We supply power gear for server rooms. Customers with single-corded servers need a rack-mounted automatic transfer switch that keeps them running from either of two mains supplies.

1. Supplies: two, each 230 V (207 to 253 V), 50 Hz, 32 A, behind a 32 A breaker, with up to 10 kA of fault current. Each cord reaches 2 m and ends in an IEC 60309 plug, 32 A, 2P+E, 6 h.
2. Outlets at the rear: sixteen C13 and two C19. An overload or short at one outlet may darken no more than half of them. Staff must be able to reset an overload without tools.
3. When the live supply fails, the load may be without power for 10 ms at most. Staff choose the preferred supply.
4. The supplies must never be joined, even after a switching element has failed closed. The idle one is isolated in line and neutral by at least 3 mm of air a pole.
5. It fits 2U of a 19-inch rack, is at most 300 mm deep over everything fixed to the case except the cords, and weighs at most 8.5 kg with cords. Each side takes our rail kit: two rows of five 5 mm holes, pitch 35.56 mm, rows 44.45 mm apart.
6. The live path can be read from the front at a glance. The network electronics (four RJ45 ports, USB-A, micro-USB) can be changed from the front during a planned shutdown, without reaching mains parts.
7. Room air is -5 to 45 °C. Losses are at most 40 W. Nothing needs scheduled service.
8. Safety to IEC 62368-1, with a 100 N pull on a cord. Drawing a plug takes up to 50 N (C13) or 60 N (C19).
9. Volume is 4,000 a year, at a middle price for professional equipment: reliability comes before the last saving.
10. We are a sheet-metal and electrical assembly shop. Tools must pay for themselves at this volume, and assembly is by hand at benches.

---

**Ten milliseconds, and never both supplies**

Two needs pull against each other. The load may be dark for only 10 ms, yet the new supply may not close until the old one is certainly off. I budget 2 ms to decide that a supply has failed, 2.9 ms to open its contacts and see them open, and 3.6 ms to close the others: 8.5 ms.

Thyristors would be faster. At 32 A and about 1 V in each of two poles they lose 64 W, against 40 W allowed, and they give no open gap. So I use relays: a line and a neutral relay for each supply, and a third pair at the output, six in all. At a transfer the output pair opens too, which puts a second relay in series with each break.

An ordinary board relay has a single gap of under 3 mm and doesn't show where its armature is. I therefore make the relay. At six a unit, 24,000 a year, it should pay for strip dies and moulds.

**A relay that shows a weld**

Each relay breaks the current twice in series, with bridges that lift off two fixed contacts. The armature opens 4 degrees. At the inner bridge, the worse one, each break opens about 1.7 mm, so the pole opens 3.3 mm. A single break of 3 mm would need about 6 degrees. The gap at the pole's middle would grow from 1.0 to 1.5 mm, and the pull at a given current would fall to less than half.

Two bridges side by side share the current. The force that blows contacts apart in a short goes with the square of the current, so each bridge sees a quarter of it. The bridge's neck is 3.8 x 1.2 mm and carries 16 A at 3.5 A/mm2. The fixed copper is 8 x 1.2 mm, at 3.3 A/mm2 for 32 A, and 5.8 in its two short solder legs.

The bridges sit in windows of a moulded carrier with 0.6 mm of overtravel. If one welds, the carrier's sill catches it and the armature stops at about 1 degree. A vane on the carrier reaches 30 mm below the hinge, so it moves 0.5 mm then and 2 mm in a full opening. A light barrier on each of the four supply relays tells the two apart. The next supply is released only when both old armatures read open and the load current has ended, so an arc can't join the supplies either.

Shut, the magnet holds against 4.2 N on each bridge at 34.7 and 41.3 mm, and 13.1 N of return spring at 7 mm: 0.41 N m. I estimate its hold at about 0.5 N m when hot, which is a thin margin: the pull must be measured at 125 °C before release, and the holding voltage raised if it falls short. To get it, the pole and the armature's seat are both ground, so that the seat lies level with a 0.05 mm film on the pole, and only that film separates armature and pole.

A 36 V pulse pulls the relay in, then 2.8 V holds it. That is 2.8 x 0.48 = 1.3 W a coil with four coils held. Holding on 12 V would take 12²/5.8 = 25 W each.

Yoke, armature and foot are stamped steel, and the core is cold headed. Base, bobbin and carrier are moulded in glass-filled PBT, which bears the coil's heat. The carrier's windows need two slides in its mould. Stamping and moulding scatter more than the contacts allow, so each relay is set twice by hand: the fixed terminals slide up to 0.7 mm either way before they are glued, and a screw in the cover sets the gap.

**Six relays in one row**

The relay base is 59.5 mm long. A second row would add that to a unit of 268 mm and pass the 300 mm limit. All six therefore stand in one row on a power board at the left, with fuses and wire terminals behind them. The control board lies to the right, behind the network electronics.

The case is one folded blank of 1.2 mm steel: floor, front, sides and inward top flanges, with a flat cover. Steel of 2 mm would add 0.28 m2 x 0.8 mm x 7,850 kg/m3 = 1.8 kg, and take the unit past 8.5 kg. Outside its middle 200 mm, the front flange reaches only 4.3 mm in, so that it clears the punch that folds the sides.

There is no fan to service. I estimate the loss at 30 W. The case has 0.32 m2 of surface, and at 8 W/m2K it runs about 12 K above the room if all of that is free. Between neighbours in a rack only the 0.12 m2 of front, rear and sides is, which makes about 32 K.

**Eighteen outlets in one panel**

Single C13 outlets with their own flanges would need 29 mm each and leave 3 mm of steel between cut-outs. They would also need 48 contacts wired one by one. I mould them in gangs of four at 24 mm pitch, with one brass rail a pole through all four. The rows still leave only 5 mm of steel between the gangs' cut-outs, so the rear panel is 1.5 mm thick, twice as stiff as 1.2. The bodies are flame-retardant nylon, snap in from outside and have welded backs.

Two 16 A breakers each feed eight C13 and one C19. They stand upright, which keeps their live tabs about 24 mm inside the wall with the rail holes. Each supply also has a 32 A fuse. The breaker ahead of the plug guards against overload, so the fuse only has to limit a short.

Fuses, breakers, cord glands, plugs, potted converters, connectors and the display are bought.

**What staff see and change**

A text display alone would have to be read. Eighteen lamps at 6.35 mm pitch draw the two supplies joining into one output, and a key beside them picks the preferred supply. The network electronics are a module behind its own faceplate. It slides 40 mm out of a steel bay once two screws are undone, and the bay keeps hands off the mains side.

**Putting it together**

Nuts, standoffs and studs are clinched into the folded case first. Lamp board, bay and control board follow, then an insulating liner and the power board with its finished relays. The rear panel comes as a unit with outlets, breakers and glands. Of the mains wiring, the earths are connected first. The module and the cover go in last, and then bonding, insulation and transfer time are tested.

**Against the brief**

1. Supplies: the ratings are designed for; the 10 kA short is to be tested. Cords reach 2.44 m with the plugs asked for: met.
2. Sixteen C13 and two C19: met. Half stay live after an overload, and a rocker resets it: met. For shorts it is missed. By 320 A, ten times its rating, a type C breaker ahead of the plug trips as well, and the healthy half then depends on the other supply. Above roughly 700 A by my estimate the 32 A fuse may blow with the bank's breaker: everything goes dark, and users can't change that fuse. Before release, each bank must get its own fuse that leaves overloads to the bank's breaker, but clears a short before the 32 A fuse melts. The model doesn't have these bank fuses yet. The buyer must also settle whether the breaker ahead of the plug may trip in a short and leave the healthy half to the other supply.
3. Transfer in 10 ms: 8.5 ms estimated, to be tested. The preference key is there: met.
4. Never joined: designed for, and to be tested with a welded contact. The price is that a weld on a dead supply leaves the load dark. That misses the 10 ms, and whether it may stand is still to be asked of the buyer. If not, each supply needs a second pair of relays in series with its first. Open gap: 3.3 mm at the worse bridge, met as set.
5. Height 88.1 mm in 2U, and 442 mm wide with brackets and screws on, of the 450 mm between the rack's rails: met. Depth 268 mm over keys and glands: met. Rail holes: met. Mass: the budget is 5.2 kg of pieces and 1.7 kg of cord and wire, 6.9 kg. The pieces as sized may come to 5.7 kg, which makes 7.4: met either way.
6. Live path, ports and exchange from the front: met.
7. Loss 30 W and 12 K rise, or 32 K between neighbours: estimates, to be tested at -5 and 45 °C, with the board's copper as the place to watch; its temperature must be worked out first. The live cord loses another 32² x 4.7 m x 3.3 mΩ/m = 16 W. If the buyer counts cords, 46 W misses the 40 W, and they need thicker copper. No fan needs scheduled service, but the life of contacts and capacitors isn't shown and has to be calculated.
8. IEC 62368-1, cord pull and plug pulls: to be tested.
9. Price: not costed. The own relay is the largest risk in it.
10. Hand assembly: met, though two settings on each of six relays are the most skilled work in the unit. Payback of the tools: not costed. It and the price must be known before tools are ordered.

design.py (build123d, millimetres) builds the pieces and their assembly, and ends with product, the parts list, where each made piece names the folder of its shop programs. Its other words: bodies: what moves as one, the first standing still; joins: how the copies of a body hold; joints: a tree, each at 0 in the pose drawn; stops: copies that meet at the end of a range; followers: pushed along until they touch; springs: their two ends; order: each copy with the way it comes from, and how far; show: about six seconds of the product at work; beside: lies by the product; yearly: how many are made in a year; spec: the ratings, loads, sizes and flows of such a product; drives: what moves each axis; tools: tool points with their payload; harnesses: wires and cables with their ends, holds and runs, cut to length. Part 1 of 4:

FILE: design.py
"""Rack automatic transfer switch, 2U, 230 V, 32 A: two corded sources, six relays, 16 C13 and 2 C19 outlets.

x runs to the right from the middle, y back from the front face, z up from the underside."""
import math

from build123d import *


VOLTS, AMPS, BANK_AMPS = 230, 32, 16

# ---------------------------------------------------------------- case
WIDTH, DEPTH, HEIGHT = 431.8, 236.2, 88.1
SHEET, BEND = 1.2, 0.8  # steel thickness and inside bend radius
SIDE, WALL_TOP = WIDTH / 2, HEIGHT - SHEET
KNEE = SHEET + BEND  # where a bend runs out into the flat
RELIEF = KNEE + SHEET / 2
FLANGE, MITRE = 11, 0.2  # width of the flanges and the gap where they meet
LIP, FRONT_SEAT = 4.3, 100  # the front's flange clears the punch that folds the sides, and is full width only in the middle
SIDE_FOLD = LIP + MITRE  # where the sides' bends begin
COVER_INSET = 1
PANEL, PANEL_BEND = 1.5, 1.2  # the rear panel is thicker: 140 MPa between its outlets under a push of 100 N
PANEL_RELIEF = 1.5 * PANEL + PANEL_BEND
FOLD_PLAY = 0.3  # a side, for two coats and the scatter of the bends
PANEL_HALF = SIDE - SHEET - FOLD_PLAY
SCREW_IN, REAR_IN, CORNER_IN = 5.2, 6, 12.7  # case screws from the wall, the rear face and the corner
CORNER_TAB = (16, 11)  # on the left flange
FRONT_SCREWS = [(FLANGE - SIDE, SIDE_FOLD + SCREW_IN), (-26, SCREW_IN)]  # the corner screw stands 4.5 further back, on the tab
SIDE_SCREWS = [(SIDE - SCREW_IN, 14), (SIDE - SCREW_IN, DEPTH / 2), (SCREW_IN - SIDE, DEPTH / 2)]
REAR_SCREWS = [(x, DEPTH - REAR_IN) for x in (CORNER_IN - SIDE, 26, SIDE - CORNER_IN)]
COVER_SCREWS = FRONT_SCREWS + SIDE_SCREWS + REAR_SCREWS
FLOOR_SCREWS = [(x, DEPTH - REAR_IN) for x in (-166, 43.5, 166)]
END_SCREW_Z = 43.5
BRACKET_AT, BRACKET_PITCH = (26.1, 21.8), 20.8  # four M4 for a rack bracket, at each end of each side
RACK_FACE, RACK_HOLES, RACK_SLOT = 482.6, (465.1, 76.2), (10, 7)  # IEC 60297, 19 inch, 2U, slots for M6
BRACKET_SHEET, BRACKET_LEAF = 2, 46
LOOSE_BRACKETS, LOOSE_SCREWS = [(-210, 565), (-155, 565)], (-90, 620)  # brackets and their screws come loose in the carton, and lie behind the case
RAIL_AT, RAIL_PITCH, RAIL_HOLE = (139, 44), (35.56, 44.45), 5
LABEL_FIELD, LABEL_MARK = (242, 52), 6.5  # between the corner marks on the cover
MARK_WIDTH, MARK_DEPTH = 0.7, 0.2
LABEL, LABEL_CORNER, LABEL_AT = (72, 24), 2, (-166, 66)
FLOOR_TIES = [(40, 178), (95, 178)]  # bridges for the banks' neutrals

# ---------------------------------------------------------------- fasteners
M3, M4 = 3, 4
CLEAR_M3, CLEAR_M4, BOARD_HOLE, CLINCH_HOLE = 3.4, 4.5, 3.2, 4.2
PAN_HEAD = {M3: (5.6, 2.4), M4: (8, 3.1)}  # ISO 7045
SINK, SINK_HOLE, FLAT_HEAD = 6, 4.3, (5.5, 1.1)  # the countersink takes the whole of an undercut M3 head, with its rim
COLLAR = 1.3  # drawn collar for M4
WASHER = 1  # conical washer under each terminal screw, pressed flat
TOOTHED_WASHER, NUT = 0.8, 3.2
WASHER_RIM, TOOTHED_RIM, WASHER_BORE, NUT_FLATS, STUD = 9, 8, 4.3, 7, 12
CLINCH_NUT, CLINCH_SHANK, SPACER_FLATS, SPACER_STUD = (6.3, 1.5), 0.9, 5.5, 6
LUG, LUG_SKEW = 0.8, 16  # a ring lug's tongue, and the degrees that some are turned toward their wire
TAB, SPADE_DEEP = (6.3, 0.8), 8  # IEC 61210 quick-connect tab, and how far its receptacle goes on
EARTH_STUDS = [(-198, 168), (-103, 168), (72, 160)]  # in the floor: each cord has its own, and the banks share one
WALL_STUD, PANEL_STUD = (157, 74), (-160, 74)  # for the wire that bonds the rear panel to the left wall
EARTH_LUGS = [1, 1, 2, 1, 1]

# ---------------------------------------------------------------- mouldings
DRAFT, COVE = 0.5, 0.4  # degrees; radius of inside corners

# ---------------------------------------------------------------- lamp panel
BOARD, FILM = 1.6, 0.25
OVERLAY, OVERLAY_CORNER, OVERLAY_AT, OVERLAY_MARK = (163.6, 38.4), 2.5, (-55.3, 20.8), 9
PATH_X, PATH_Z, LAMP_PITCH, LAMP_HOLE = -64.3, 20.9, 6.35, 3.3
PATH_RISE = [10.9, 10.9, 10.9, 10.9, 8.5, 6, 3.5]  # of each source's lamps from the output's line
PATH_LAMPS = [(PATH_X + k * LAMP_PITCH, PATH_Z + way * rise) for way in (1, -1) for k, rise in enumerate(PATH_RISE)]
PATH_LAMPS += [(PATH_X + k * LAMP_PITCH, PATH_Z) for k in range(7, 11)]
DARK_LAMPS = PATH_LAMPS[4:7]
PREFERENCE_AT = (-98.8, PATH_Z)
SOURCE_LEGENDS, OUTPUT_LEGEND = [(PATH_X - LAMP_PITCH, PATH_Z + way * PATH_RISE[0]) for way in (1, -1)], (7.5, PATH_Z)  # lit from behind, through the overlay's print
LAMP_CLEAR, LEGEND_HOLE, LEGEND_SLOT = 3.8, 4.5, 8  # in the steel behind the overlays
FACE_GAP = 6  # front face to the lamp and display boards
LAMP_SEAT = 4.4  # front face to the underside of a lamp's flange
LAMP_BOARD = ((-116, 25), (4, 38))
LAMP_POSTS = [(x, PATH_Z) for x in (-110, -80, 19)]
LAMP_HEADER_AT = (-6, 32)
KEY, KEY_FACE, KEY_RIM, KEY_DISH = 11.6, 2, 0.9, 0.15
KEY_STEM, KEY_GRIP, KEY_HOLE, KEY_TRAVEL = 5.4, 1.7, 6.3, 0.25
KEY_SEAT, KEY_UNDER = 1, FILM + KEY_TRAVEL + 0.4  # the plunger's tip and the cap's rim before the front face, with stroke to spare
KEY_BORE, KEY_RIB, KEY_RIBS, KEY_CRUSH = 3.6, 0.8, 6, 0.2  # the plunger crushes the ribs in the cap's bore
SWITCH, SWITCH_HIGH, SWITCH_LID, PLUNGER, PLUNGER_SUNK = 6, 3.5, 0.4, 3.5, 0.8
SWITCH_SPAN, SWITCH_ROWS, SWITCH_LEG = 9, 4.5, (0.7, 0.3)  # over its terminals, between their two rows, and their section
RESET_SWITCH, RESET_HIGH, RESET_PLUNGER, RESET_TIP = 3.5, 2.5, 1.8, 4.3
LAMP, LAMP_FLANGE, LAMP_LEADS = (3, 5.2), (3.8, 1), (0.5, 4)  # across and long
BAFFLE_CELL, BAFFLE_BORE, BAFFLE_COVE, BAFFLE_SLOT, BAFFLE_PLAY = 7.6, 5, 0.6, (3.7, 1.3), 0.25
OUTPUT_CELL = (LEGEND_SLOT - LEGEND_HOLE + BAFFLE_CELL, BAFFLE_CELL)

# ---------------------------------------------------------------- network module: places are (x from its middle, z)
MODULE_X = 123.75
OPENING, OPENING_TOP, JAMB_TOP = 78.3, 43.3, 41.3  # half width and heights of the opening in the front
FACEPLATE, FACEPLATE_Z = 77.2, (0.3, 42.9)
FACEPLATE_FLANGE = 23.4  # runs under the bay's roof
MODULE_SCREWS = [(way * 73.3, 20.5) for way in (-1, 1)]
MODULE_OVERLAY, MODULE_OVERLAY_Z = (147.8, 39.8), 21.1
WINDOW, WINDOW_AT = (40.3, 30.1), (-30.7, 21.45)
DISPLAY = ((-27, 22.2), (-17.8, 17.8))  # its backlight frame, about the window
KEYS = [(-4.05, 21.1 + 12 * k) for k in (1, 0, -1)]
STATUS_AT, RESET_AT, RESET_HOLE = (4.2, 33.1), (4.5, 21.1), 1.9
CONSOLE_AT, USB_AT, USB_WINDOW = (16.9, 31.7), (33, 30.8), (7.4, 14.8)
USB_MOUTH, USB_TONGUE, USB_DEEP, USB_SHEET = (5.12, 12.5), (1.84, 11.1), 8.8, 0.3  # USB 2.0 type A
MICRO_MOUTH, MICRO_TONGUE, MICRO_DEEP, MICRO_BEVEL = (1.85, 6.9), (0.6, 5), 3.5, 0.75  # USB 2.0 micro-B
USB_FIELD, USB_FIELD_AT = (11, 18.2), (33.6, 31)  # cut out of the overlay
CONSOLE_WINDOW, CONSOLE_WINDOW_AT, CONSOLE_CORNER = (10.8, 15.4), (16.7, 31), 2
BEZEL_PAD, BEZEL_MOUTH, CONSOLE_HIGH = (9.2, 12.2), (5, 9.4), FACE_GAP - 0.5
BEZEL, BEZEL_WALL, BEZEL_SPIGOT = (11.2, 17), 1.2, 0.3
JACK, JACK_PROUD, JACK_SHEET = (17.4, 17), 0.8, 0.25
LIT_JACKS, SENSOR_JACK = [(58.5, 30.9), (58.5, 11), (37.5, 11)], (16.2, 11)  # network, link B, link A; universal I/O
JACK_MOUTH, JACK_MOUTH_X, JACK_LATCH = (7.2, 12), -2.2, [(1.5, 6.2), (2.4, 4.1)]  # IEC 60603-7 (RJ45)
JACK_LAMP, JACK_LAMPS = (1.8, 3), [(-7.4, way * 4.9) for way in (-1, 1)]
JACK_SLOT = (4.7, 6)  # in each side of a lit jack's shield, where it latches on the body
DISPLAY_POSTS = [(-63.5, 21.4), (3.2, 9), (7.6, 27.8)]
NETWORK_POSTS = [(-64, 8), (-64, 34.8), (25.5, 24.5), (43.5, 30.9)]
RIVET_POST, POST_SHANK, POST_FLARE = 6, 4.2, 5.2  # too near the windows to be clinched: each post's shank centres it in a punched hole, and is flared flush
NETWORK_Y, SPACER, CARRIER_SHEET, CARRIER = 16, 5, 0.8, 68.3  # depth of the main board; half width of it and the carrier
JACK_HIGH = NETWORK_Y + JACK_PROUD
CARRIER_Y, CARRIER_SPAN, CARRIER_WINDOW = NETWORK_Y + BOARD + SPACER, (SHEET + 0.2, 41), (34.5, 10.5)
STACK_AT, STACK_COLUMNS = (-36, 27), 8  # board-to-board connector
PIN_PITCH, PIN, PIN_HOLE, PIN_TAIL = 2.54, 0.64, 1, 3
BAY_SHEET, BAY_DEPTH, BAY_FOOT, BAY_RELIEF = 1, 27, 14, 2.4
BAY_HALF, BAY_TAB = OPENING - FOLD_PLAY, CARRIER + 0.5  # the module passes between the tabs
GUIDE, GUIDE_Y, RUNNER_LEAD = (18, 4, 1.5), 15, (3, 5)  # two bridges in the floor guide the carrier's runner; its lead-in, across and long
GUIDES = [(MODULE_X + way * (CARRIER + FOLD_PLAY + GUIDE[1] / 2), GUIDE_Y) for way in (-1, 1)]
BAY_WINDOW, BAY_WINDOW_Z = (32.5, 9), 12.7
BAY_ROOF, BAY_SIDES = FACEPLATE_Z[1] + 0.6, (SHEET + BAY_RELIEF, FACEPLATE_Z[1] - SHEET - 0.6)
TIE_BRIDGE, ROOF_TIE = (18, 4, 3), (-50, 13.5)  # length, width and height of a lanced bridge; the one on the bay
BAY_SCREWS = [(way * 38, 36) for way in (-1, 1)]

# ---------------------------------------------------------------- power and control boards
DECK = 8  # underside of both boards
DECK_TOP = DECK + BOARD
POWER_BOARD, POWER_NOTCH = ((-204, 68), (22, 144)), (42, 31)
POWER_POSTS = [*[(x, 27) for x in (-197, -80, 36)], *[(x, 130) for x in (-194, -140, -100, -47, 14)], (62, 92)]
CONTROL_BOARD = ((74, 208), (29.5, 145))
CONTROL_POSTS = [(80, 92), (128, 46), (202, 36), (80, 139), (202, 139)]
LINER, LINER_CORNER, LINER_HOLE = 0.5, 3, CLINCH_HOLE - 0.08  # pushed over the standoffs, and captive under the board
LINER_MARGIN, LINER_BEND, FLAP_Y, FLAP_HIGH = 5, 1, (88, 144), 30  # a flap stands between source A's terminals and the rail holes
RELAY_Y, RELAY_PITCH, SOURCE_PITCH = 58.5, 30, 92
CONVERTERS = [(-183 + k * SOURCE_PITCH, 70) for k in (0, 1)]
CONVERTER, CONVERTER_PINS = (27.2, 52.4, 24), [(10.4, 22.5), (-10.4, 22.5), (-10.4, -22.5), (-2.4, -22.5)]  # L, N, minus, plus
LIMITERS, LIMITER_PITCH = [(x - 16, y + 29) for x, y in CONVERTERS], 6 * PIN_PITCH  # the first lead of the resistor ahead of each converter's fuse
STORES, STORE_PITCH, WIRE_HOLE = [(191, 81), (191, 55)], 7.5, 1.2  # the plus lead of each capacitor that stores the pull-in pulse
TAG_HOLE = 1.3  # for the pins of converters and transformers, and the coils' tags
RELAY_NAMES = ["A line", "A neutral", "B line", "B neutral", "output neutral", "output line"]
RELAY_X = [x + 31 + k * RELAY_PITCH for x, _ in CONVERTERS for k in (0, 1)] + [0, RELAY_PITCH]
RELAY_SHUT = [False, False, True, True, True, True]
TERMINAL_Y, TERMINAL, TERMINAL_HIGH = 109, (14, 12), 10
TERMINAL_SHEET, TERMINAL_BEND, TERMINAL_COLLAR = 1.5, 1.2, 1.5
TERMINAL_TOP = DECK_TOP + TERMINAL_HIGH
LEG, LEG_HOLE, LEG_BELOW, LEG_LEAD = 2.3, 3, 3.2, 0.5  # solder legs of the board and relay terminals
FUSE_CENTRES, FUSE_LENGTH, FUSE_BODY, FUSE_CAP = 44.5, 55, (17.5, 32.4), 8  # BS 88-2, size A1
FUSE_TAG, FUSE_SLOT, FUSE_RISE = (11.1, 0.8), (5.5, 4.7), 9.2  # its offset tags, and how far its axis lies above their underside
FUSES = [(x + 10.5, TERMINAL_Y) for x, _ in CONVERTERS]
LINE_IN, FUSED = ([(x + way * FUSE_CENTRES / 2, y) for x, y in FUSES] for way in (-1, 1))
NEUTRAL_IN = [(x - 7, TERMINAL_Y) for x in RELAY_X[1:4:2]]
NEUTRAL_OUT, LINE_OUT = [(-6, TERMINAL_Y), (11, TERMINAL_Y)], [(42, TERMINAL_Y), (42, TERMINAL_Y + 18)]
TERMINALS = LINE_IN + FUSED + NEUTRAL_IN + NEUTRAL_OUT + LINE_OUT
PICKUPS = [(x, TERMINAL_Y + 19.5) for x in (*[x + 18 for x, _ in CONVERTERS], -22)]  # voltage transformers of source A, source B and the output
PICKUP, PICKUP_PINS = (17.4, 19.2, 18.5), [(-6.35, -5), (6.35, -5), (6.35, 5), (-6.35, 5)]  # the primary lies to the front
SENSORS = [(x, y) for x, (_, y) in zip((128, 102), LINE_OUT)]  # current transformers of banks 1 and 2
SENSOR, SENSOR_EYE, SENSOR_PINS = (11.1, 23.8, 23.8), 9.5, [(3.8, -7.6), (3.8, 7.6), (-3.8, 0)]
RIBBON_HEADERS, RIBBON_COLUMNS = [(56, 62), (106, 62)], 15
DOCK_X, DOCK_Z, DOCK_COLUMNS = 105, DECK_TOP + PIN_PITCH, 10  # the module's connector
DOCK_MOUTH, DOCK_PLAY, DOCK_LEAD, DOCK_GRIP = (30.8, 6.5), 0.5, 0.8, 6  # the shroud centres the socket's nose before the pins meet it
DOCK_Y = BAY_DEPTH + 7  # middle of the dock socket's solder pins
HEADER_HIGH, HEADER_FLOOR, LEAD_PINS, LEAD_PITCH = 9, 2.5, 10, 2.5
LEAD_HEADER_AT = (150, 50)
COIL_NETS = [f"COIL{n}" for n in range(1, len(RELAY_X) + 1)]
RIBBON_NETS = ["A_SENSE", "VMID", "B_SENSE", "VMID", "OUT_SENSE", "VMID", "GND", *["+COIL"] * 4, *COIL_NETS[::-1],
               *["GND"] * 2, "A_CLEAR", "B_CLEAR", "+5V", *["GND"] * 2, *["+12V_B"] * 3, *["+12V_A"] * 3]
LAMP_NETS = ["+12V_LAMPS", "GND", "A_OK", "A_ON", "B_OK", "B_ON", "OUT_ON", "A_FIRST", "B_FIRST", "PREFER"]
DOCK_NETS = [*["GND"] * 2, *["+12V_MODULE"] * 4, *["GND"] * 4, "TO_MODULE", "FROM_MODULE", *["GND"] * 2, "ALERT", "PRESENT", *["GND"] * 4]
STACK_NETS = ["LCD_DC", "LCD_CS", "LCD_SCK", "LCD_DATA", "LIGHT", "GND", "+3V3", "GND", "HOME", "DOWN", "ENTER", "RESTART", "GREEN", "RED", "TO_CONSOLE", "FROM_CONSOLE"]
BLOCK_AT, BLOCK, BLOCK_PITCH, BLOCK_ROWS = (-151, 171), (78, 28, 12), 14.3, 14  # barrier block
BLOCK_POSTS = [(BLOCK_AT[0] + way * 34.5, BLOCK_AT[1]) for way in (-1, 1)]
BLOCK_POLES = [BLOCK_AT[0] + (k - 1.5) * BLOCK_PITCH for k in range(4)]
BLOCK_TOP, LINK = SHEET + BLOCK[2], (10, BLOCK_ROWS + 10, 2.5)

# ---------------------------------------------------------------- relay: origin on the board under the core, contacts toward +y
# Two bridges share the current. Each lies in a window of the carrier, where a spring presses it on its contacts with 4.2 N: together they stay shut up to 4.2 kA.
# Shut, on 2.8 V and at 125 C, the magnet holds 0.5 N m against 0.41 of the springs; it lets go under 2 V. The contacts open 2 x 1.7 or more.
# The windows' sill lifts the bridges rigidly. A welded bridge stops the armature at 1 degree and its vane at 0.5; the sensor sees light from 1.2, and the vane goes 2.
# When a source fails, it takes 2 ms to decide, 2.9 until the sensors have seen its relays open, and 3.6 to close the others: 8.5 ms.
# The others also wait until the load current has ended for 2 ms. An arc lasts only while the old source still feeds the load.
# Each relay is set twice: the fixed terminals slide to their overtravel before they are glued, and a screw in the cover gives the gap.
BASE, BASE_FLOOR, BASE_CORNER = ((-13.3, 13.3), (-26, 33.5)), 1.6, 0.6
BASE_RIB, BASE_RIM, BASE_MARGIN, RIB_END, BARRIER_Y = 1.8, 1.2, 0.5, 0.7, 16
BASE_GATE, BASE_MIDDLE, SEAT_PLAY = (4, 1.2), sum(BASE[1]) / 2, 0.1  # on each side of the yoke and the terminals
DOWEL, DOWEL_HOLE, DOWELS = (2.4, 2.2), 2.5, [(-8, -15.5), (8, -15.5)]  # they locate the base on the board, beside the sensor
CURB_X, CURB_Y, CHEEK_Y, CURB_HIGH = 10.3, 2.5, (-12, -7.5), 6  # curbs lengthen the creepage from the foot, and cheeks locate the yoke
SLIDEWAY, SLIDEWAY_Y, SOCKET_Z, SETTING = 4.5, 28.1, (3, 8), 0.7  # each fixed terminal slides so far up or down in its socket and along a rib, and is fixed to both with epoxy
FOOT_Z, FOOT_SHEET, FOOT_TAIL, FOOT_Y = 2.4, 1, 7, (-15, -12, 14.5)  # the plate under the yoke: where it widens from its tail, and where it ends
FOOT_PAD, FOOT_PADS = 5.4, [(-6.5, -9.5), (6.5, -9.5)]
FOOT_PEGS, PEG, PEG_HEAD = [(-6.25, 11.7), (6.25, 11.7)], 2.5, (4.2, 1)  # the contact springs lift each with 6.6 N; a staking tip of 6 passes the bobbin
YOKE_WIDTH, YOKE_SHEET, YOKE_BEND, YOKE_Z = 22, 3, 1.5, FOOT_Z + FOOT_SHEET
TOE_WIDTH, TOE_Y = 18, (-7, -1, 7)  # the yoke narrows between the coil's tags
HORN_GAP, HORN_HIGH, HORN_LEAD = 15.4, 4, 1
HEEL_Y, POLE_Z, LIFT = -14.5, 32, 4  # the armature's knife edge, and the degrees that it opens
CORE, CORE_TAIL, CORE_RIVET, POLE = 9, 5, (6.5, 0.7), (10, 1.2)
GRIND_STOCK = 0.4  # the pole and the yoke's seat are each ground within 0.01 of their height over the core's shoulder, so that the armature lies flat on both
RUN_OUT = (0.5, 0.3)  # for the wheel, beside each horn: width and depth
SHIM, RESIDUAL = 9, 0.05  # a film on the pole keeps this gap, so that the armature doesn't stick
BOBBIN_PLAY = 0.3  # under the pole, so that the core's shoulder always seats on the yoke
BOBBIN_Z = (YOKE_Z + YOKE_SHEET, POLE_Z - POLE[1] - BOBBIN_PLAY)
BOBBIN_FLANGE, BOBBIN_WALL, COIL = 20, 1, 19
BOBBIN_TUBE = CORE + 2 * BOBBIN_WALL
COIL_TURNS, COIL_WIRE, COIL_OHMS = 620, 0.335, 5.8
COIL_VOLTS, COIL_AMPS = 2.8, 0.48  # to hold; it pulls in on a pulse of 36 V
COIL_TAG_X, COIL_TAG, COIL_TAG_Z, WRAP_POST, TAG_GRIP = 11.3, (0.8, 0.5), (BOBBIN_Z[0] - 0.1, -3), 4.5, 0.04
EAR_END, EAR_WIDTH, EAR_Z, COIL_LEAD_Z = COIL_TAG_X + 1.4, 3, BOBBIN_Z[0] - 2, 9  # ears and tags lie under the flange, out of the winder's way
ARMATURE_SHEET, ARMATURE_PLAY, ARMATURE_LUG = 3, 0.2, 3.8
NOTCH_PLAY = (0.1, 0.35)  # behind the horns, and before them, where the open armature's tilt takes up 0.2
ARMATURE_TAIL, ARMATURE_SHOULDER, ARMATURE_NOSE = (5, -23), -2.5, (5, 5)  # half width and y of its two ends; y where it starts to narrow
NOSE, NOSE_PLAY, NOSE_GUIDE = 4.5, 0.2, (2.4, 5.5)  # the carrier's nose runs between two guides on the barrier: their width and height
CARRIER_THICK, CARRIER_EDGE = 2.5, [(6.5, -16.5), (6.5, -10), (10, -8.5), (10, -1), (NOSE / 2, 9), (NOSE / 2, 18)]
CARRIER_ARM = [(3, -15.2), (3, -18), (6, -24), (10, -24), (10, -15.2)]  # carries the vane
CARRIER_Z = POLE_Z + ARMATURE_SHEET
CARRIER_TOP, BARRIER_Z = CARRIER_Z + CARRIER_THICK, CARRIER_Z - 1
SPINE, STOP_Z = 2, 45  # the rib along the carrier; its top lies level at this height when the relay is open
STAKE_PLAY = 0.2  # pegs and the core's tail go in with play, and fill their holes when staked
RIVET, RIVET_HEAD, RIVET_SET, CARRIER_RIVETS = 3.1, (5.5, 0.8), (4.5, 0.7), [(-6, -5.5), (6, -5.5)]  # their set heads hang beside the pole, clear of it
VANE, VANE_AT, VANE_TIP = (1.8, 4), (8, -21), 2.2
FORK, FORK_SLOT, FORK_AT, FORK_WINDOW = (5.5, 4, 4), (3, 1.2), (VANE_AT[0], -21.35), (7.4, 5.2)  # the light barrier on the board; width and floor of its slot
CONTACT_X, CONTACT_Y, CONTACT, CONTACT_SHANK, CONTACT_SET = 7.5, 23.5, (5, 1.2), 2.1, (3.2, 0.5)
BAR, BAR_SHEET = 8, 1.2  # copper of the fixed terminals: 3.3 A a mm2
BRIDGE, BRIDGE_NECK, BRIDGE_PITCH, BRIDGE_PLAY = 5, 3.8, 6.6, 0.25  # the neck lies in the window, and carries 3.5 A a mm2
BRIDGE_Y = [CONTACT_Y + way * BRIDGE_PITCH / 2 for way in (-1, 1)]
OVERTRAVEL = 0.6  # set with a feeler of 0.25 on the pole, by sliding the terminals up until their contacts touch
BRIDGE_Z = CARRIER_TOP + OVERTRAVEL
BRIDGE_TOP = BRIDGE_Z + BAR_SHEET
CAGE_POST, CAGE_ROOF, CAGE_STEP, CAGE_Z = 1.2, 1.6, CARRIER_TOP + 3.2, CARRIER_TOP + 8.4  # above the step a window is wide enough to pass a bridge's end
CAGE_ENTRY = 5.4  # a bridge goes in from the side so far above the sill, and drops into place
CAGE_Y = [CONTACT_Y + way * (BRIDGE_PITCH + CAGE_POST / 2) for way in (-1, 1)]
PIP, PIP_HIGH = 2, 0.6  # on the bridge and under the window's roof: they seat the contact spring
PRESSER, PRESSER_WIRE, PRESSER_COILS, PRESSER_FREE, PRESSER_FITTED = 3.4, 0.4, 9, 11.2, CAGE_Z - BRIDGE_TOP  # the contact spring: 3.7 N on the sill, 4.2 N shut
FIXED_Z, FIXED_Y, FIXED_TIP, FIXED_BEND, FIXED_LEGS, FIXED_HOLE = BRIDGE_Z - 2 * CONTACT[1], 31, 17.6, 1, 4.7, 2.9
SPRING_Y, SPRING, SPRING_WIRE, SPRING_COILS = -21.5, 6.2, 0.8, 17
HOOK = SPRING - 2 * SPRING_WIRE  # its bore goes round the web behind a hole, in the foot's tail and in the armature's
HOOK_HOLE, FOOT_WEB, ARMATURE_WEB = 3, 2, 2 * (SPRING_Y - ARMATURE_TAIL[1])
FOOT_EYE, ARMATURE_EYE = ((0, SPRING_Y + (web + HOOK_HOLE) / 2) for web in (FOOT_WEB, ARMATURE_WEB))
HOOK_RISE = [(SPRING_WIRE + HOOK - math.sqrt(HOOK ** 2 - web ** 2)) / 2 for web in (FOOT_WEB, ARMATURE_WEB)]
SPRING_Z = (FOOT_Z - HOOK_RISE[0], CARRIER_Z + HOOK_RISE[1])  # the middle of the hooks' wire; they bear on the far faces
SPRING_FREE, SPRING_FITTED = (SPRING_COILS + 2) * SPRING_WIRE + 2 * HOOK, SPRING_Z[1] - SPRING_Z[0]
HOOK_WINDOW = (2.4, 5)  # in the base's floor
HOOD_WALL, HOOD_Z, HOOD_VENT, HOOD_PLAY = 1, 51.5, 1.2, 0.2  # a dial gauge reads the carrier's stroke through the vent
HOOD_RIB, HOOD_RIBS = (2, 1.6), [(x, y) for x in (-12.8, 12.8) for y in (-17, 11)]  # they stand on the base's floor, on the coil's side of the barrier
BACKSTOP, BACKSTOP_Y, BACKSTOP_BOSS, BACKSTOP_CORE, BOSS_Z = 8, 9, 6, 2.2, STOP_Z + 1.3  # an M3 set screw, sealed once it is set: a quarter turn moves the contacts 0.2
KEEPER, KEEPER_GAP = 8, 0.5  # the rib in the cover's roof

# ---------------------------------------------------------------- rear panel
BANK_Z = [63.5, 24.5]
GLAND_X, GLAND_Z, GLAND_HOLE = [-188, -144], 28, 25.3  # gland hole M25
GLAND_THREAD, GLAND_FLATS, GLAND_HIGH, GLAND_HEX, GLAND_NECK, GLAND_SEAL = 25, 30, 30, 7.2, 25.8, 21.6
GLAND_BORE, GLAND_TIP, LOCKNUT, SEAL_CONE = 17.8, 20, 6, [(GLAND_SEAL / 2, 21), (9, 28)]  # the cap's cone squeezes the seal
C19_X, GANG_X = -101, [102, -15]
BREAKERS_AT = [(190, 44), (167, 44)]  # upright, so that their terminals lie 24 or more behind the rail holes
GANG_PITCH, OUTLET_WALL, OUTLET_CORNER, OUTLET_PLAY = 24, 1.5, 2.3, 0.5
GANG_WELLS = [(k - 1.5) * GANG_PITCH for k in range(4)]
BARB, BARB_HIGH, BARB_LEAD, GANG_BARBS = 6, 0.8, 5, GANG_WELLS[::3]
BARB_Z, FLANGE_COVE = -PANEL - 0.4, 0.15  # room for a sheet of 1.6 with 0.1 of coat a side; the cove clears the cut-out's edge
C13_WELL, C13_INSERT, C13_CHAMFER, C13_BLADES = (22.5, 30.5), (15.5, 23), 4.2, [(-2, -7), (-2, 7), (2, 0)]  # IEC 60320 sheet F: L, N, PE, clockwise on its face
C13_BLADE, C19_BLADE, BLADE_SLOT = 4, 5, 2.5  # widths of the blades, and the slot for their 2 of thickness
C19_WELL, C19_INSERT, C19_BLADES = (35.5, 27.5), (28, 20), [(6.5, -4), (-6.5, -4), (0, 4)]  # IEC 60320 sheet J, likewise
GANG = (4 * GANG_PITCH + OUTLET_WALL, C13_WELL[1] + 2 * OUTLET_WALL)
GANG_WINDOW = (GANG[0] + 2 * OUTLET_PLAY, GANG[1] + OUTLET_PLAY)  # the long gang has room to swell
C19 = (C19_WELL[0] + 2 * OUTLET_WALL, C19_WELL[1] + 2 * OUTLET_WALL)
OUTLET_FACE, OUTLET_RIM, WELL_FLOOR, OUTLET_BACK, TAB_END = 2, 1.75, -14, -23, -33  # from the panel's face
OUTLET_DECK, OUTLET_ROOF = WELL_FLOOR - OUTLET_WALL, OUTLET_FACE - 1.9
C13_LANE, C13_LANES = (GANG[0] - 2 * OUTLET_WALL, 5.7), [(0, y) for _, y in C13_BLADES]
C13_CORING, C13_CORINGS = (GANG[0] - 2 * OUTLET_WALL, 3.8), [(0, way * 13.15) for way in (-1, 1)]
C19_LANE, C19_LANES = (17, 13), [(u * 9.15, v * 7.15) for u in (-1, 1) for v in (-1, 1)]  # the upper two are one, for the earth contact
C19_POCKET, C19_POCKETS = (11.5, 7.5), [(x, math.copysign(4.7, y)) for x, y in C19_BLADES]
C19_CORING, C19_CORINGS = (5, C19_POCKET[1]), [(way * 9.75, C19_POCKETS[-1][1]) for way in (-1, 1)]
C19_RIB, C19_RIB_X, C19_RIB_Z, C19_RIB_PLAY = 1.2, 6.5, -20.5, 0.15  # a slotted rib holds each contact upright by its tab, so far from its blade
TONGUE, TONGUE_COVE, TONGUE_BITE = (1.2, 2), 0.3, 0.3  # width and height, on the outlets' backs; the interference of their shear joint
C13_JAW, C19_JAW = (4, 1, -5.2), (7.5, 0.7, -7)  # width, gap at rest and where they touch: the jaws press a blade with 10 N and 13.5 N
JAW_HEEL, JAW_LIP = 3.3, (1.65, 2.1)  # from the straight jaw to the root of the leaning one; half the spread of their lips, and their length
C13_TAB_Y, C19_TAB_Y = (-(gap + TAB[1]) / 2 for _, gap, _ in (C13_JAW, C19_JAW))  # the tabs lie in line with the straight jaw
BREAKER, BREAKER_GUARD, BREAKER_SCREWS, BREAKER_TABS = (50.8, 19, 40), (32, 18.6), 42.2, 34
GUARD_HIGH, BREAKER_INSERT, BREAKER_BACK = 5, 6, -PANEL - BREAKER[2]
ROCKER, ROCKER_PIVOT, ROCKER_PIN, ROCKER_THROW = (25, 14.6), -2, 3, 24
CORD, CORD_LENGTH = 14.2, 2440  # the length runs from the panel to the plug's mouth
PLUG_SHROUD, PLUG_BORE, PLUG_DEEP, PLUG_CIRCLE = 57.3, 49.7, 45, 25  # IEC 60309, 32 A 2P+E
PLUG_PIN, PLUG_PINS = 6, [(PLUG_CIRCLE / 2 * math.sin(k * math.tau / 3), -PLUG_CIRCLE / 2 * math.cos(k * math.tau / 3)) for k in range(3)]  # PE, L, N, anticlockwise on its face
PLUG_GRIP, PLUG_LENGTH, PLUG_KEY, PILLAR, PILLAR_BORE = 64, 155, (6, 3), 10, 4.6
PLUG_COLLAR, PLUG_BACK, PLUG_SEAM, PILLAR_END = -46, -49, -58, -65  # from the mouth
PLUG_STRIP, PLUG_CLAMP, GLAND_END, GLAND_CLAMP = -117, -142, -9, 18  # where the cord's jacket ends and is gripped, from the mouth and from the panel
HANKS, HANK_EYES, HANK_TURNS = [(-241, 430), (45, 495)], [53, 63], [3.75, -3.5]  # each cord lies in a loose coil on the floor, A to the left and B to the right
HANK_PITCH, PLUG_RUNS = CORD + 0.6, [335, 165]  # from turn to turn; from the last turn to the plug's mouth

CUT = Mode.SUBTRACT
ON = (Align.CENTER, Align.CENTER, Align.MIN)


# ================================================================ features
def both(half, middle=0):
    return middle - half, middle + half


def slab(x, y, z, mode=Mode.ADD):
    """A box between two values on each axis."""
    with Locations(tuple(sum(span) / 2 for span in (x, y, z))):
        Box(*(abs(b - a) for a, b in (x, y, z)), mode=mode)


def rods(d, z, at=((0, 0),), mode=Mode.ADD):
    """Upright cylinders between two heights."""
    with Locations(*[(x, y, min(z)) for x, y in at]):
        Cylinder(d / 2, abs(z[1] - z[0]), align=ON, mode=mode)


def pull(sketch, span, plane=Plane.XY, taper=0, mode=Mode.ADD):
    """Extrudes a sketch between two values of the axis square to its plane; with taper, its walls lean in by that draft."""
    normal = Vector(*(abs(v) for v in plane.z_dir))
    start = Plane(normal * span[0], z_dir=normal * (span[1] - span[0]))
    prism = extrude(Pos(start.origin) * plane.location * sketch, abs(span[1] - span[0]), dir=start.z_dir, mode=Mode.PRIVATE if taper else mode)
    if taper:
        add([solid.draft(solid.faces().filter_by(start, reverse=True), start, taper) for solid in prism.solids()], mode=mode)


def cove(builder, *heights, radius=COVE):
    """Rounds the inside corners where walls stand on the floors at these heights."""
    for z in heights:
        floors = builder.faces().filter_by(Plane.XY).filter_by_position(Axis.Z, *both(0.01, z))
        up = floors[0].normal_at().Z
        wall_edges = set(builder.faces().filter_by(lambda face: (face.center().Z - z) * up > 0.01).edges())
        fillet([edge for edge in floors.edges() if edge in wall_edges], radius)


def turn(*points, mode=Mode.ADD):
    """Revolves an outline of (radius, z) about z."""
    revolve(Plane.XZ * outline(*points), Axis.Z, mode=mode)


def outline(*points):
    with BuildSketch(mode=Mode.PRIVATE) as sketch:
        Polygon(*points, align=None)
    return sketch.sketch


def mirrored(*points):
    """An outline from its right half."""
    return outline(*points, *[(-x, y) for x, y in points[::-1]])


def rounded(shape, radius=COVE):
    with BuildSketch(mode=Mode.PRIVATE) as sketch:
        add(shape)
        fillet(sketch.vertices(), radius)
    return sketch.sketch


def pads(size, at=((0, 0),), radius=0):
    """Rectangles of one size, with round corners if a radius is given."""
    with BuildSketch(mode=Mode.PRIVATE) as sketch:
        with Locations(*at):
            RectangleRounded(size[0], size[1], radius) if radius else Rectangle(size[0], size[1])
    return sketch.sketch


def field(x, y, radius=0):
    return pads((x[1] - x[0], y[1] - y[0]), [(sum(x) / 2, sum(y) / 2)], radius)


def discs(d, at=((0, 0),)):
    with BuildSketch(mode=Mode.PRIVATE) as sketch:
        with Locations(*at):
            Circle(d / 2)
    return sketch.sketch


def slots(size, at=((0, 0),)):
    """Slots with round ends, lying along x."""
    with BuildSketch(mode=Mode.PRIVATE) as sketch:
        with Locations(*at):
            SlotOverall(*size)
    return sketch.sketch


def hexagon(flats):
    with BuildSketch(mode=Mode.PRIVATE) as sketch:
        RegularPolygon(flats / 2, 6, major_radius=False)
    return sketch.sketch


def strip(points, thick, radius):
    """The section of a bent sheet whose middle runs through the points; radius is the inside one."""
    line = [Vector(*p) for p in points]
    ways = [(b - a).normalized() for a, b in zip(line, line[1:])]
    sides, corners = {1: [], -1: []}, []
    for point, before, after in zip(line, ways[:1] + ways, ways + ways[-1:]):
        mitre = Vector(0, 0, 1).cross(before + after) / (1 + before.dot(after))
        left = before.cross(after).Z
        for side, edge in sides.items():
            edge.append(point + mitre * (side * thick / 2))
            if abs(left) > 1e-6:
                corners.append((edge[-1], radius if side * left > 0 else radius + thick))
    with BuildSketch(mode=Mode.PRIVATE) as sketch:
        Polygon(*sides[-1], *sides[1][::-1], align=None)
        for corner, r in corners:
            fillet(sketch.vertices().sort_by_distance(corner)[0], r)
    return sketch.sketch


def grid(pitch, count, middle=(0, 0)):
    return [(middle[0] + (i - (count[0] - 1) / 2) * pitch[0], middle[1] + (j - (count[1] - 1) / 2) * pitch[1]) for i in range(count[0]) for j in range(count[1])]


def spread(pattern, places):
    """The points of a pattern at each of several places."""
    return [(x + u, y + v) for x, y in places for u, v in pattern]


def grown(size, by):
    return size[0] + by, size[1] + by


def pin_rows(columns, rows=2, middle=(0, 0)):
    return grid((PIN_PITCH, PIN_PITCH), (columns, rows), middle)


def countersinks(places):
    with Locations(*places):
        CounterSinkHole(SINK_HOLE / 2, SINK / 2, depth=SHEET, counter_sink_angle=90)


def pointed(wide, middle, span, lead):
    """A flat leg or tab from its root down to its tip, which has a lead-in."""
    (left, right), (root, tip) = both(wide / 2, middle), span
    return outline((left, root), (left, tip + lead), (left + lead, tip), (right - lead, tip), (right, tip + lead), (right, root))


def corner_mark(x, y, along_x, along_y):
    """A stamped angle that shows where a label goes."""
    u, v = math.copysign(MARK_WIDTH, along_x), math.copysign(MARK_WIDTH, along_y)
    return outline((x, y), (x + along_x, y), (x + along_x, y + v), (x + u, y + v), (x + u, y + along_y), (x, y + along_y))


def lanced_bridge(x, y, z, thick, size=TIE_BRIDGE, plane=Plane.XZ):
    """A strap lanced up from a sheet whose underside lies at z, for a cable tie or as a guide. It arches in the given plane."""
    length, width, high = size
    along, across = (x, y) if plane == Plane.XZ else (y, x)
    near, far = both(length / 2, along)
    pull(field((near - 1, far + 1), (z, z + thick)), both(width / 2, across), plane, mode=CUT)
    hump = [(near - 1, 0), (near, 0), (near + high, high), (far - high, high), (far, 0), (far + 1, 0)]
    pull(strip(spread(hump, [(0, z + thick / 2)]), thick, 0.3), both(width / 2, across), plane)


# ================================================================ places: a piece's +z points the way that the name says
def forward(x, z, y=0, spin=0):
    return Location((x, y, z), (90, 0, spin))


def rearward(x, z, y=DEPTH, spin=0):
    return Location((x, y, z), (-90, 0, 180 + spin))


def downward(x, y, z):
    return Location((x, y, z), (180, 0, 0))


def sideways(way, x, y, z):
    return Location((x, y, z), (0, 90 * way, 0))


MODULE = Pos(MODULE_X, 0, 0)
END_SCREW_PLACES = [sideways(way, way * SIDE, DEPTH - REAR_IN, END_SCREW_Z) for way in (-1, 1)]
FLOOR_SCREW_PLACES = [downward(x, y, 0) for x, y in FLOOR_SCREWS]
BAY_SCREW_PLACES = [MODULE * downward(x, y, 0) for x, y in BAY_SCREWS]


# ================================================================ case
BRACKET_HOLES = spread(grid((BRACKET_PITCH, BRACKET_PITCH), (2, 2)), [BRACKET_AT, (DEPTH - BRACKET_AT[0], BRACKET_AT[1])])
RAIL_HOLES = grid(RAIL_PITCH, (5, 2), RAIL_AT)
OVERLAY_MARKS = [  # stamped lines round the overlay's corners; they stop short of each other and of the bend
    ((OVERLAY_MARK, MARK_WIDTH), [(x, OVERLAY_AT[1] + (OVERLAY[1] + MARK_WIDTH) / 2) for x in both((OVERLAY[0] - OVERLAY_MARK) / 2 - KNEE, OVERLAY_AT[0])]),
    ((MARK_WIDTH, OVERLAY_MARK), grid((OVERLAY[0] + MARK_WIDTH, OVERLAY[1] - OVERLAY_MARK), (2, 2), (OVERLAY_AT[0], OVERLAY_AT[1] + MARK_WIDTH))),
]

def make_chassis():
    mid, top = SHEET / 2, WALL_TOP - SHEET / 2
    flat, lid = (KNEE, WALL_TOP - KNEE), (WALL_TOP - SHEET, WALL_TOP)
    with BuildPart() as chassis:
        # floor and side walls
        section = [(FLANGE - SIDE, top), (mid - SIDE, top), (mid - SIDE, mid), (SIDE - mid, mid), (SIDE - mid, top), (SIDE - FLANGE, top)]
        pull(strip(section, SHEET, BEND), (SIDE_FOLD, DEPTH), Plane.XZ)
        slab((KNEE - SIDE, CORNER_TAB[0] - SIDE), (SIDE_FOLD, SIDE_FOLD + CORNER_TAB[1]), lid)
        for way in (-1, 1):
            slab((way * SIDE, way * (SIDE - SHEET)), (SHEET + MITRE, SIDE_FOLD), flat)
            root, tip = way * (SIDE - RELIEF), way * (SIDE - FLANGE)
            pull(outline((root, DEPTH), (root, DEPTH - RELIEF - MITRE), (tip, DEPTH - FLANGE - MITRE), (tip, DEPTH)), lid, mode=CUT)  # mitre to the rear panel
        # front wall and its top flange
        pull(strip([(FLANGE, mid), (mid, mid), (mid, FLANGE)], SHEET, BEND), both(SIDE - RELIEF), Plane.YZ)
        pull(strip([(mid, KNEE), (mid, top), (LIP, top)], SHEET, BEND), both(SIDE), Plane.YZ)
        slab(both(FRONT_SEAT), (LIP, FLANGE), lid)
        # the module's opening, with a jamb folded in at each side
        slab(both(OPENING, MODULE_X), (0, RELIEF), (0, OPENING_TOP), CUT)
        pull(outline((0, 0.55), (KNEE, KNEE), (KNEE, OPENING_TOP), (0, OPENING_TOP)), both(OPENING + RELIEF, MODULE_X), Plane.YZ, mode=CUT)
        for way in (-1, 1):
            x = MODULE_X + way * (OPENING + mid)
            pull(strip([(x + way * RELIEF, mid), (x, mid), (x, LIP)], SHEET, BEND), (RELIEF, JAMB_TOP))
        # lamp panel
        pull(discs(LAMP_CLEAR, PATH_LAMPS), (0, SHEET), Plane.XZ, mode=CUT)
        pull(discs(LEGEND_HOLE, SOURCE_LEGENDS), (0, SHEET), Plane.XZ, mode=CUT)
        pull(slots((LEGEND_SLOT, LEGEND_HOLE), [OUTPUT_LEGEND]), (0, SHEET), Plane.XZ, mode=CUT)
        pull(discs(KEY_HOLE, [PREFERENCE_AT]), (0, SHEET), Plane.XZ, mode=CUT)
        pull(discs(CLINCH_HOLE, LAMP_POSTS), (0, SHEET), Plane.XZ, mode=CUT)
        for size, at in OVERLAY_MARKS:
            pull(pads(size, at), (0, MARK_DEPTH), Plane.XZ, mode=CUT)
        # side walls: tapped collars for the rack brackets, and the rail holes
        for way in (-1, 1):
            pull(discs(M4 + SHEET, BRACKET_HOLES), (way * SIDE, way * (SIDE - SHEET - COLLAR)), Plane.YZ)
            pull(discs(M4, BRACKET_HOLES), (way * SIDE, way * (SIDE - 3)), Plane.YZ, mode=CUT)
            pull(discs(RAIL_HOLE, RAIL_HOLES), (way * SIDE, way * (SIDE - SHEET)), Plane.YZ, mode=CUT)
        # clinched hardware and screws
        rods(CLINCH_HOLE, lid, FRONT_SCREWS + SIDE_SCREWS, CUT)
        rods(CLINCH_HOLE, (0, SHEET), POWER_POSTS + CONTROL_POSTS + BLOCK_POSTS, CUT)
        rods(M4, (0, SHEET), EARTH_STUDS, CUT)
        pull(discs(M4, [WALL_STUD]), (-SIDE, SHEET - SIDE), Plane.YZ, mode=CUT)
        countersinks(END_SCREW_PLACES + FLOOR_SCREW_PLACES + BAY_SCREW_PLACES)
        for at in FLOOR_TIES:
            lanced_bridge(*at, 0, SHEET)
        for at in GUIDES:
            lanced_bridge(*at, 0, SHEET, GUIDE, Plane.YZ)
    return chassis.part


def make_cover():
    with BuildPart() as cover:
        pull(field(both(SIDE - COVER_INSET), (COVER_INSET, DEPTH - COVER_INSET), 0.6), (0, SHEET))
        countersinks([Pos(x, y, SHEET) for x, y in COVER_SCREWS])
        for way in (-1, 1):
            mark = corner_mark(way * LABEL_FIELD[0] / 2, (DEPTH - way * LABEL_FIELD[1]) / 2, -LABEL_MARK * way, LABEL_MARK * way)
            pull(mark, (SHEET - MARK_DEPTH, SHEET), mode=CUT)
    return cover.part


def make_rear_panel():
    mid, half = PANEL / 2, PANEL_HALF
    low, top, root, lid = SHEET + mid, WALL_TOP - mid, half - PANEL_RELIEF, (WALL_TOP - PANEL, WALL_TOP)
    with BuildPart() as panel:
        pull(strip([(-FLANGE, low), (-mid, low), (-mid, top), (-FLANGE, top)], PANEL, PANEL_BEND), both(root), Plane.YZ)
        pull(strip([(mid - half, -FLANGE), (mid - half, -mid), (half - mid, -mid), (half - mid, -FLANGE)], PANEL, PANEL_BEND), (SHEET + PANEL_RELIEF, WALL_TOP - PANEL_RELIEF))
        for way in (-1, 1):
            pull(outline((way * root, MITRE + root - SIDE), (way * (SIDE - FLANGE - MITRE), -FLANGE), (way * root, -FLANGE)), lid, mode=CUT)  # mitre to the side's flange
        for opening in (
            discs(GLAND_HOLE, [(x, GLAND_Z) for x in GLAND_X]),
            pads(GANG_WINDOW, [(x, z) for x in GANG_X for z in BANK_Z]),
            pads(grown(C19, OUTLET_PLAY), [(C19_X, z) for z in BANK_Z]),
            pads(grown(BREAKER_GUARD[::-1], OUTLET_PLAY), BREAKERS_AT),
            discs(M4, [PANEL_STUD]),
            discs(CLEAR_M3, spread(grid((0, BREAKER_SCREWS), (1, 2)), BREAKERS_AT)),
        ):
            pull(opening, (-PANEL, 0), Plane.XZ, mode=CUT)
        rods(CLINCH_HOLE, lid, spread(REAR_SCREWS, [(0, -DEPTH)]), CUT)
        rods(CLINCH_HOLE, (SHEET, SHEET + PANEL), spread(FLOOR_SCREWS, [(0, -DEPTH)]), CUT)
        pull(discs(CLINCH_HOLE, [(-REAR_IN, END_SCREW_Z)]), both(SIDE), Plane.YZ, mode=CUT)
    return panel.part


def make_bay():
    mid = BAY_SHEET / 2
    back, roof, foot = BAY_DEPTH + mid, BAY_ROOF, SHEET + mid
    with BuildPart() as bay:
        # back wall with its roof and foot
        pull(strip([(SHEET + MITRE, roof + mid), (back, roof + mid), (back, foot), (BAY_DEPTH + BAY_FOOT, foot)], BAY_SHEET, BEND), both(BAY_HALF - BAY_RELIEF), Plane.YZ)
        # side walls with the tabs that the module is screwed to
        side = [(BAY_TAB, SHEET + mid), (BAY_HALF - mid, SHEET + mid), (BAY_HALF - mid, back)]
        pull(strip(side + [(-x, y) for x, y in side[::-1]], BAY_SHEET, BEND), BAY_SIDES)
        pull(discs(CLINCH_HOLE, MODULE_SCREWS), (SHEET, SHEET + BAY_SHEET), Plane.XZ, mode=CUT)
        pull(pads(BAY_WINDOW, [(DOCK_X - MODULE_X, BAY_WINDOW_Z)]), (BAY_DEPTH, BAY_DEPTH + BAY_SHEET), Plane.XZ, mode=CUT)
        rods(CLINCH_HOLE, (SHEET, SHEET + BAY_SHEET), BAY_SCREWS, CUT)
        lanced_bridge(*ROOF_TIE, roof, BAY_SHEET)
    return bay.part


FLAP_X = POWER_BOARD[0][0] - LINER_MARGIN  # where the flap's bend begins


def liner_corners():
    (_, right), (front, back) = POWER_BOARD
    right, front, back, notch = right + LINER_MARGIN, front - LINER_CORNER, back + LINER_MARGIN, BAY_DEPTH + BAY_FOOT + 1
    return [(FLAP_X + LINER_BEND, front), (POWER_NOTCH[0], front), (POWER_NOTCH[0], notch), (right, notch), (right, back), (FLAP_X + LINER_BEND, back)]


def make_liner():
    wall, mid = FLAP_X - LINER_BEND - LINER / 2, LINER / 2
    with BuildPart() as liner:
        pull(rounded(outline(*liner_corners()), LINER_CORNER), (0, LINER))
        pull(strip([(FLAP_X + LINER_MARGIN, mid), (wall, mid), (wall, FLAP_HIGH)], LINER, LINER_BEND), FLAP_Y, Plane.XZ)
        fillet(liner.edges().filter_by(Axis.X).group_by(Axis.Z)[-1], LINER_CORNER)
        rods(LINER_HOLE, (0, LINER), POWER_POSTS, CUT)
    return liner.part


BRACKET_SECTION = [(BRACKET_SHEET / 2, BRACKET_LEAF), (BRACKET_SHEET / 2, BRACKET_SHEET / 2), ((RACK_FACE - WIDTH) / 2, BRACKET_SHEET / 2)]


def make_rack_bracket():
    holes = grid((BRACKET_PITCH, BRACKET_PITCH), (2, 2), BRACKET_AT)
    with BuildPart() as bracket:  # turned over, it fits the other side
        pull(strip(BRACKET_SECTION, BRACKET_SHEET, BRACKET_SHEET), (0, HEIGHT))
        fillet(bracket.edges().filter_by(Axis.Y).group_by(Axis.X)[-1] + bracket.edges().filter_by(Axis.X).group_by(Axis.Y)[-1], BRACKET_SHEET)
        pull(slots(RACK_SLOT, [((RACK_HOLES[0] - WIDTH) / 2, z) for z in both(RACK_HOLES[1] / 2, HEIGHT / 2)]), (0, BRACKET_SHEET), Plane.XZ, mode=CUT)
        pull(discs(CLEAR_M4, holes + [(y, HEIGHT - z) for y, z in holes]), (0, BRACKET_SHEET), Plane.YZ, mode=CUT)
    return bracket.part


def make_rating_label():
    with BuildPart() as label:
        pull(pads(LABEL, radius=LABEL_CORNER), (0, FILM))
    return label.part


# ================================================================ lamp panel
def make_path_overlay():
    with BuildPart() as overlay:
        pull(pads(OVERLAY, [OVERLAY_AT], OVERLAY_CORNER), (0, FILM))
        rods(LAMP_HOLE, (0, FILM), PATH_LAMPS, CUT)
        rods(KEY_HOLE, (0, FILM), [PREFERENCE_AT], CUT)
    return overlay.part


def make_lamp_board():
    with BuildPart() as board:
        pull(field(*LAMP_BOARD, 1), (0, BOARD))
        rods(BOARD_HOLE, (0, BOARD), LAMP_POSTS, CUT)
        rods(PIN_HOLE, (0, BOARD), spread(pin_rows(2, 1), PATH_LAMPS) + grid((LEAD_PITCH, 0), (LEAD_PINS, 1), LAMP_HEADER_AT), CUT)
    return board.part


def make_light_baffle():
    high, seat = FACE_GAP - SHEET - BAFFLE_PLAY, FACE_GAP - LAMP_SEAT
    with BuildPart() as baffle:
        pull(rounded(pads((BAFFLE_CELL, BAFFLE_CELL), PATH_LAMPS + SOURCE_LEGENDS) + pads(OUTPUT_CELL, [OUTPUT_LEGEND]), 2 * COVE), (0, high), taper=1)
        pull(discs(BAFFLE_BORE, PATH_LAMPS), (high, seat), taper=1, mode=CUT)  # a cell for each lamp
        cove(baffle, seat, radius=BAFFLE_COVE)
        pull(slots(BAFFLE_SLOT, PATH_LAMPS), (0, seat), mode=CUT)
        # the legends' lamps lie on the board, in open cells
        pull(discs(BAFFLE_BORE, SOURCE_LEGENDS), (high, 0), taper=1, mode=CUT)
        pull(slots(grown(OUTPUT_CELL, BAFFLE_BORE - BAFFLE_CELL), [OUTPUT_LEGEND]), (high, 0), taper=1, mode=CUT)
    return baffle.part


def make_key_cap():
    r, bore, dish, bevel = KEY / 2, KEY_BORE / 2, KEY_FACE - KEY_DISH, 0.25
    with BuildPart() as cap:
        turn((0, KEY_SEAT), (bore, KEY_SEAT), (bore, -KEY_GRIP), (KEY_STEM / 2 - 0.05, -KEY_GRIP), (KEY_STEM / 2, KEY_UNDER), (r, KEY_UNDER),
             (r, KEY_FACE - bevel), (r - bevel, KEY_FACE), (r - KEY_RIM, KEY_FACE), (r - KEY_RIM - bevel, dish), (0, dish))
        cove(cap, KEY_UNDER, radius=COVE / 2)
        with PolarLocations((PLUNGER - KEY_CRUSH + KEY_RIB) / 2, KEY_RIBS):
            rods(KEY_RIB, (bevel - KEY_GRIP, KEY_SEAT))
    return cap.part


def make_lamp():
    with BuildPart() as lamp:
        rods(LAMP_FLANGE[0], (0, LAMP_FLANGE[1]))
        rods(LAMP[0], (0, LAMP[1]))
        fillet(lamp.edges().sort_by(Axis.Z)[-1], 1)
        pull(pads((LAMP_LEADS[0], LAMP_LEADS[0]), pin_rows(2, 1)), (-LAMP_LEADS[1], 0))
    return lamp.part


def make_key_switch():
    side, tip, (wide, thick) = SWITCH / 2, SWITCH_SPAN / 2, SWITCH_LEG
    knee = side + 0.4
    leg = [(side - thick, 1), (side - thick, 1 + thick), (knee + thick, 1 + thick), (knee + thick, thick), (tip, thick), (tip, 0), (knee, 0), (knee, 1)]
    with BuildPart() as body:
        pull(pads((SWITCH, SWITCH)), (0, SWITCH_HIGH - SWITCH_LID))
        pull(pads(grown((SWITCH, SWITCH), -thick)), (SWITCH_HIGH - SWITCH_LID, SWITCH_HIGH))
        rods(0.14 * SWITCH, (SWITCH_HIGH, SWITCH_HIGH + SWITCH_LID / 2), grid([0.76 * SWITCH] * 2, (2, 2)))  # pegs that rivet the steel lid
        rods(PLUNGER + 0.2, both(1.3, SWITCH_HIGH), mode=CUT)
        for way, y in grid((2, SWITCH_ROWS), (2, 2)):
            pull(outline(*[(way * x, z) for x, z in leg]), both(wide / 2, y), Plane.XZ)
    return body.part
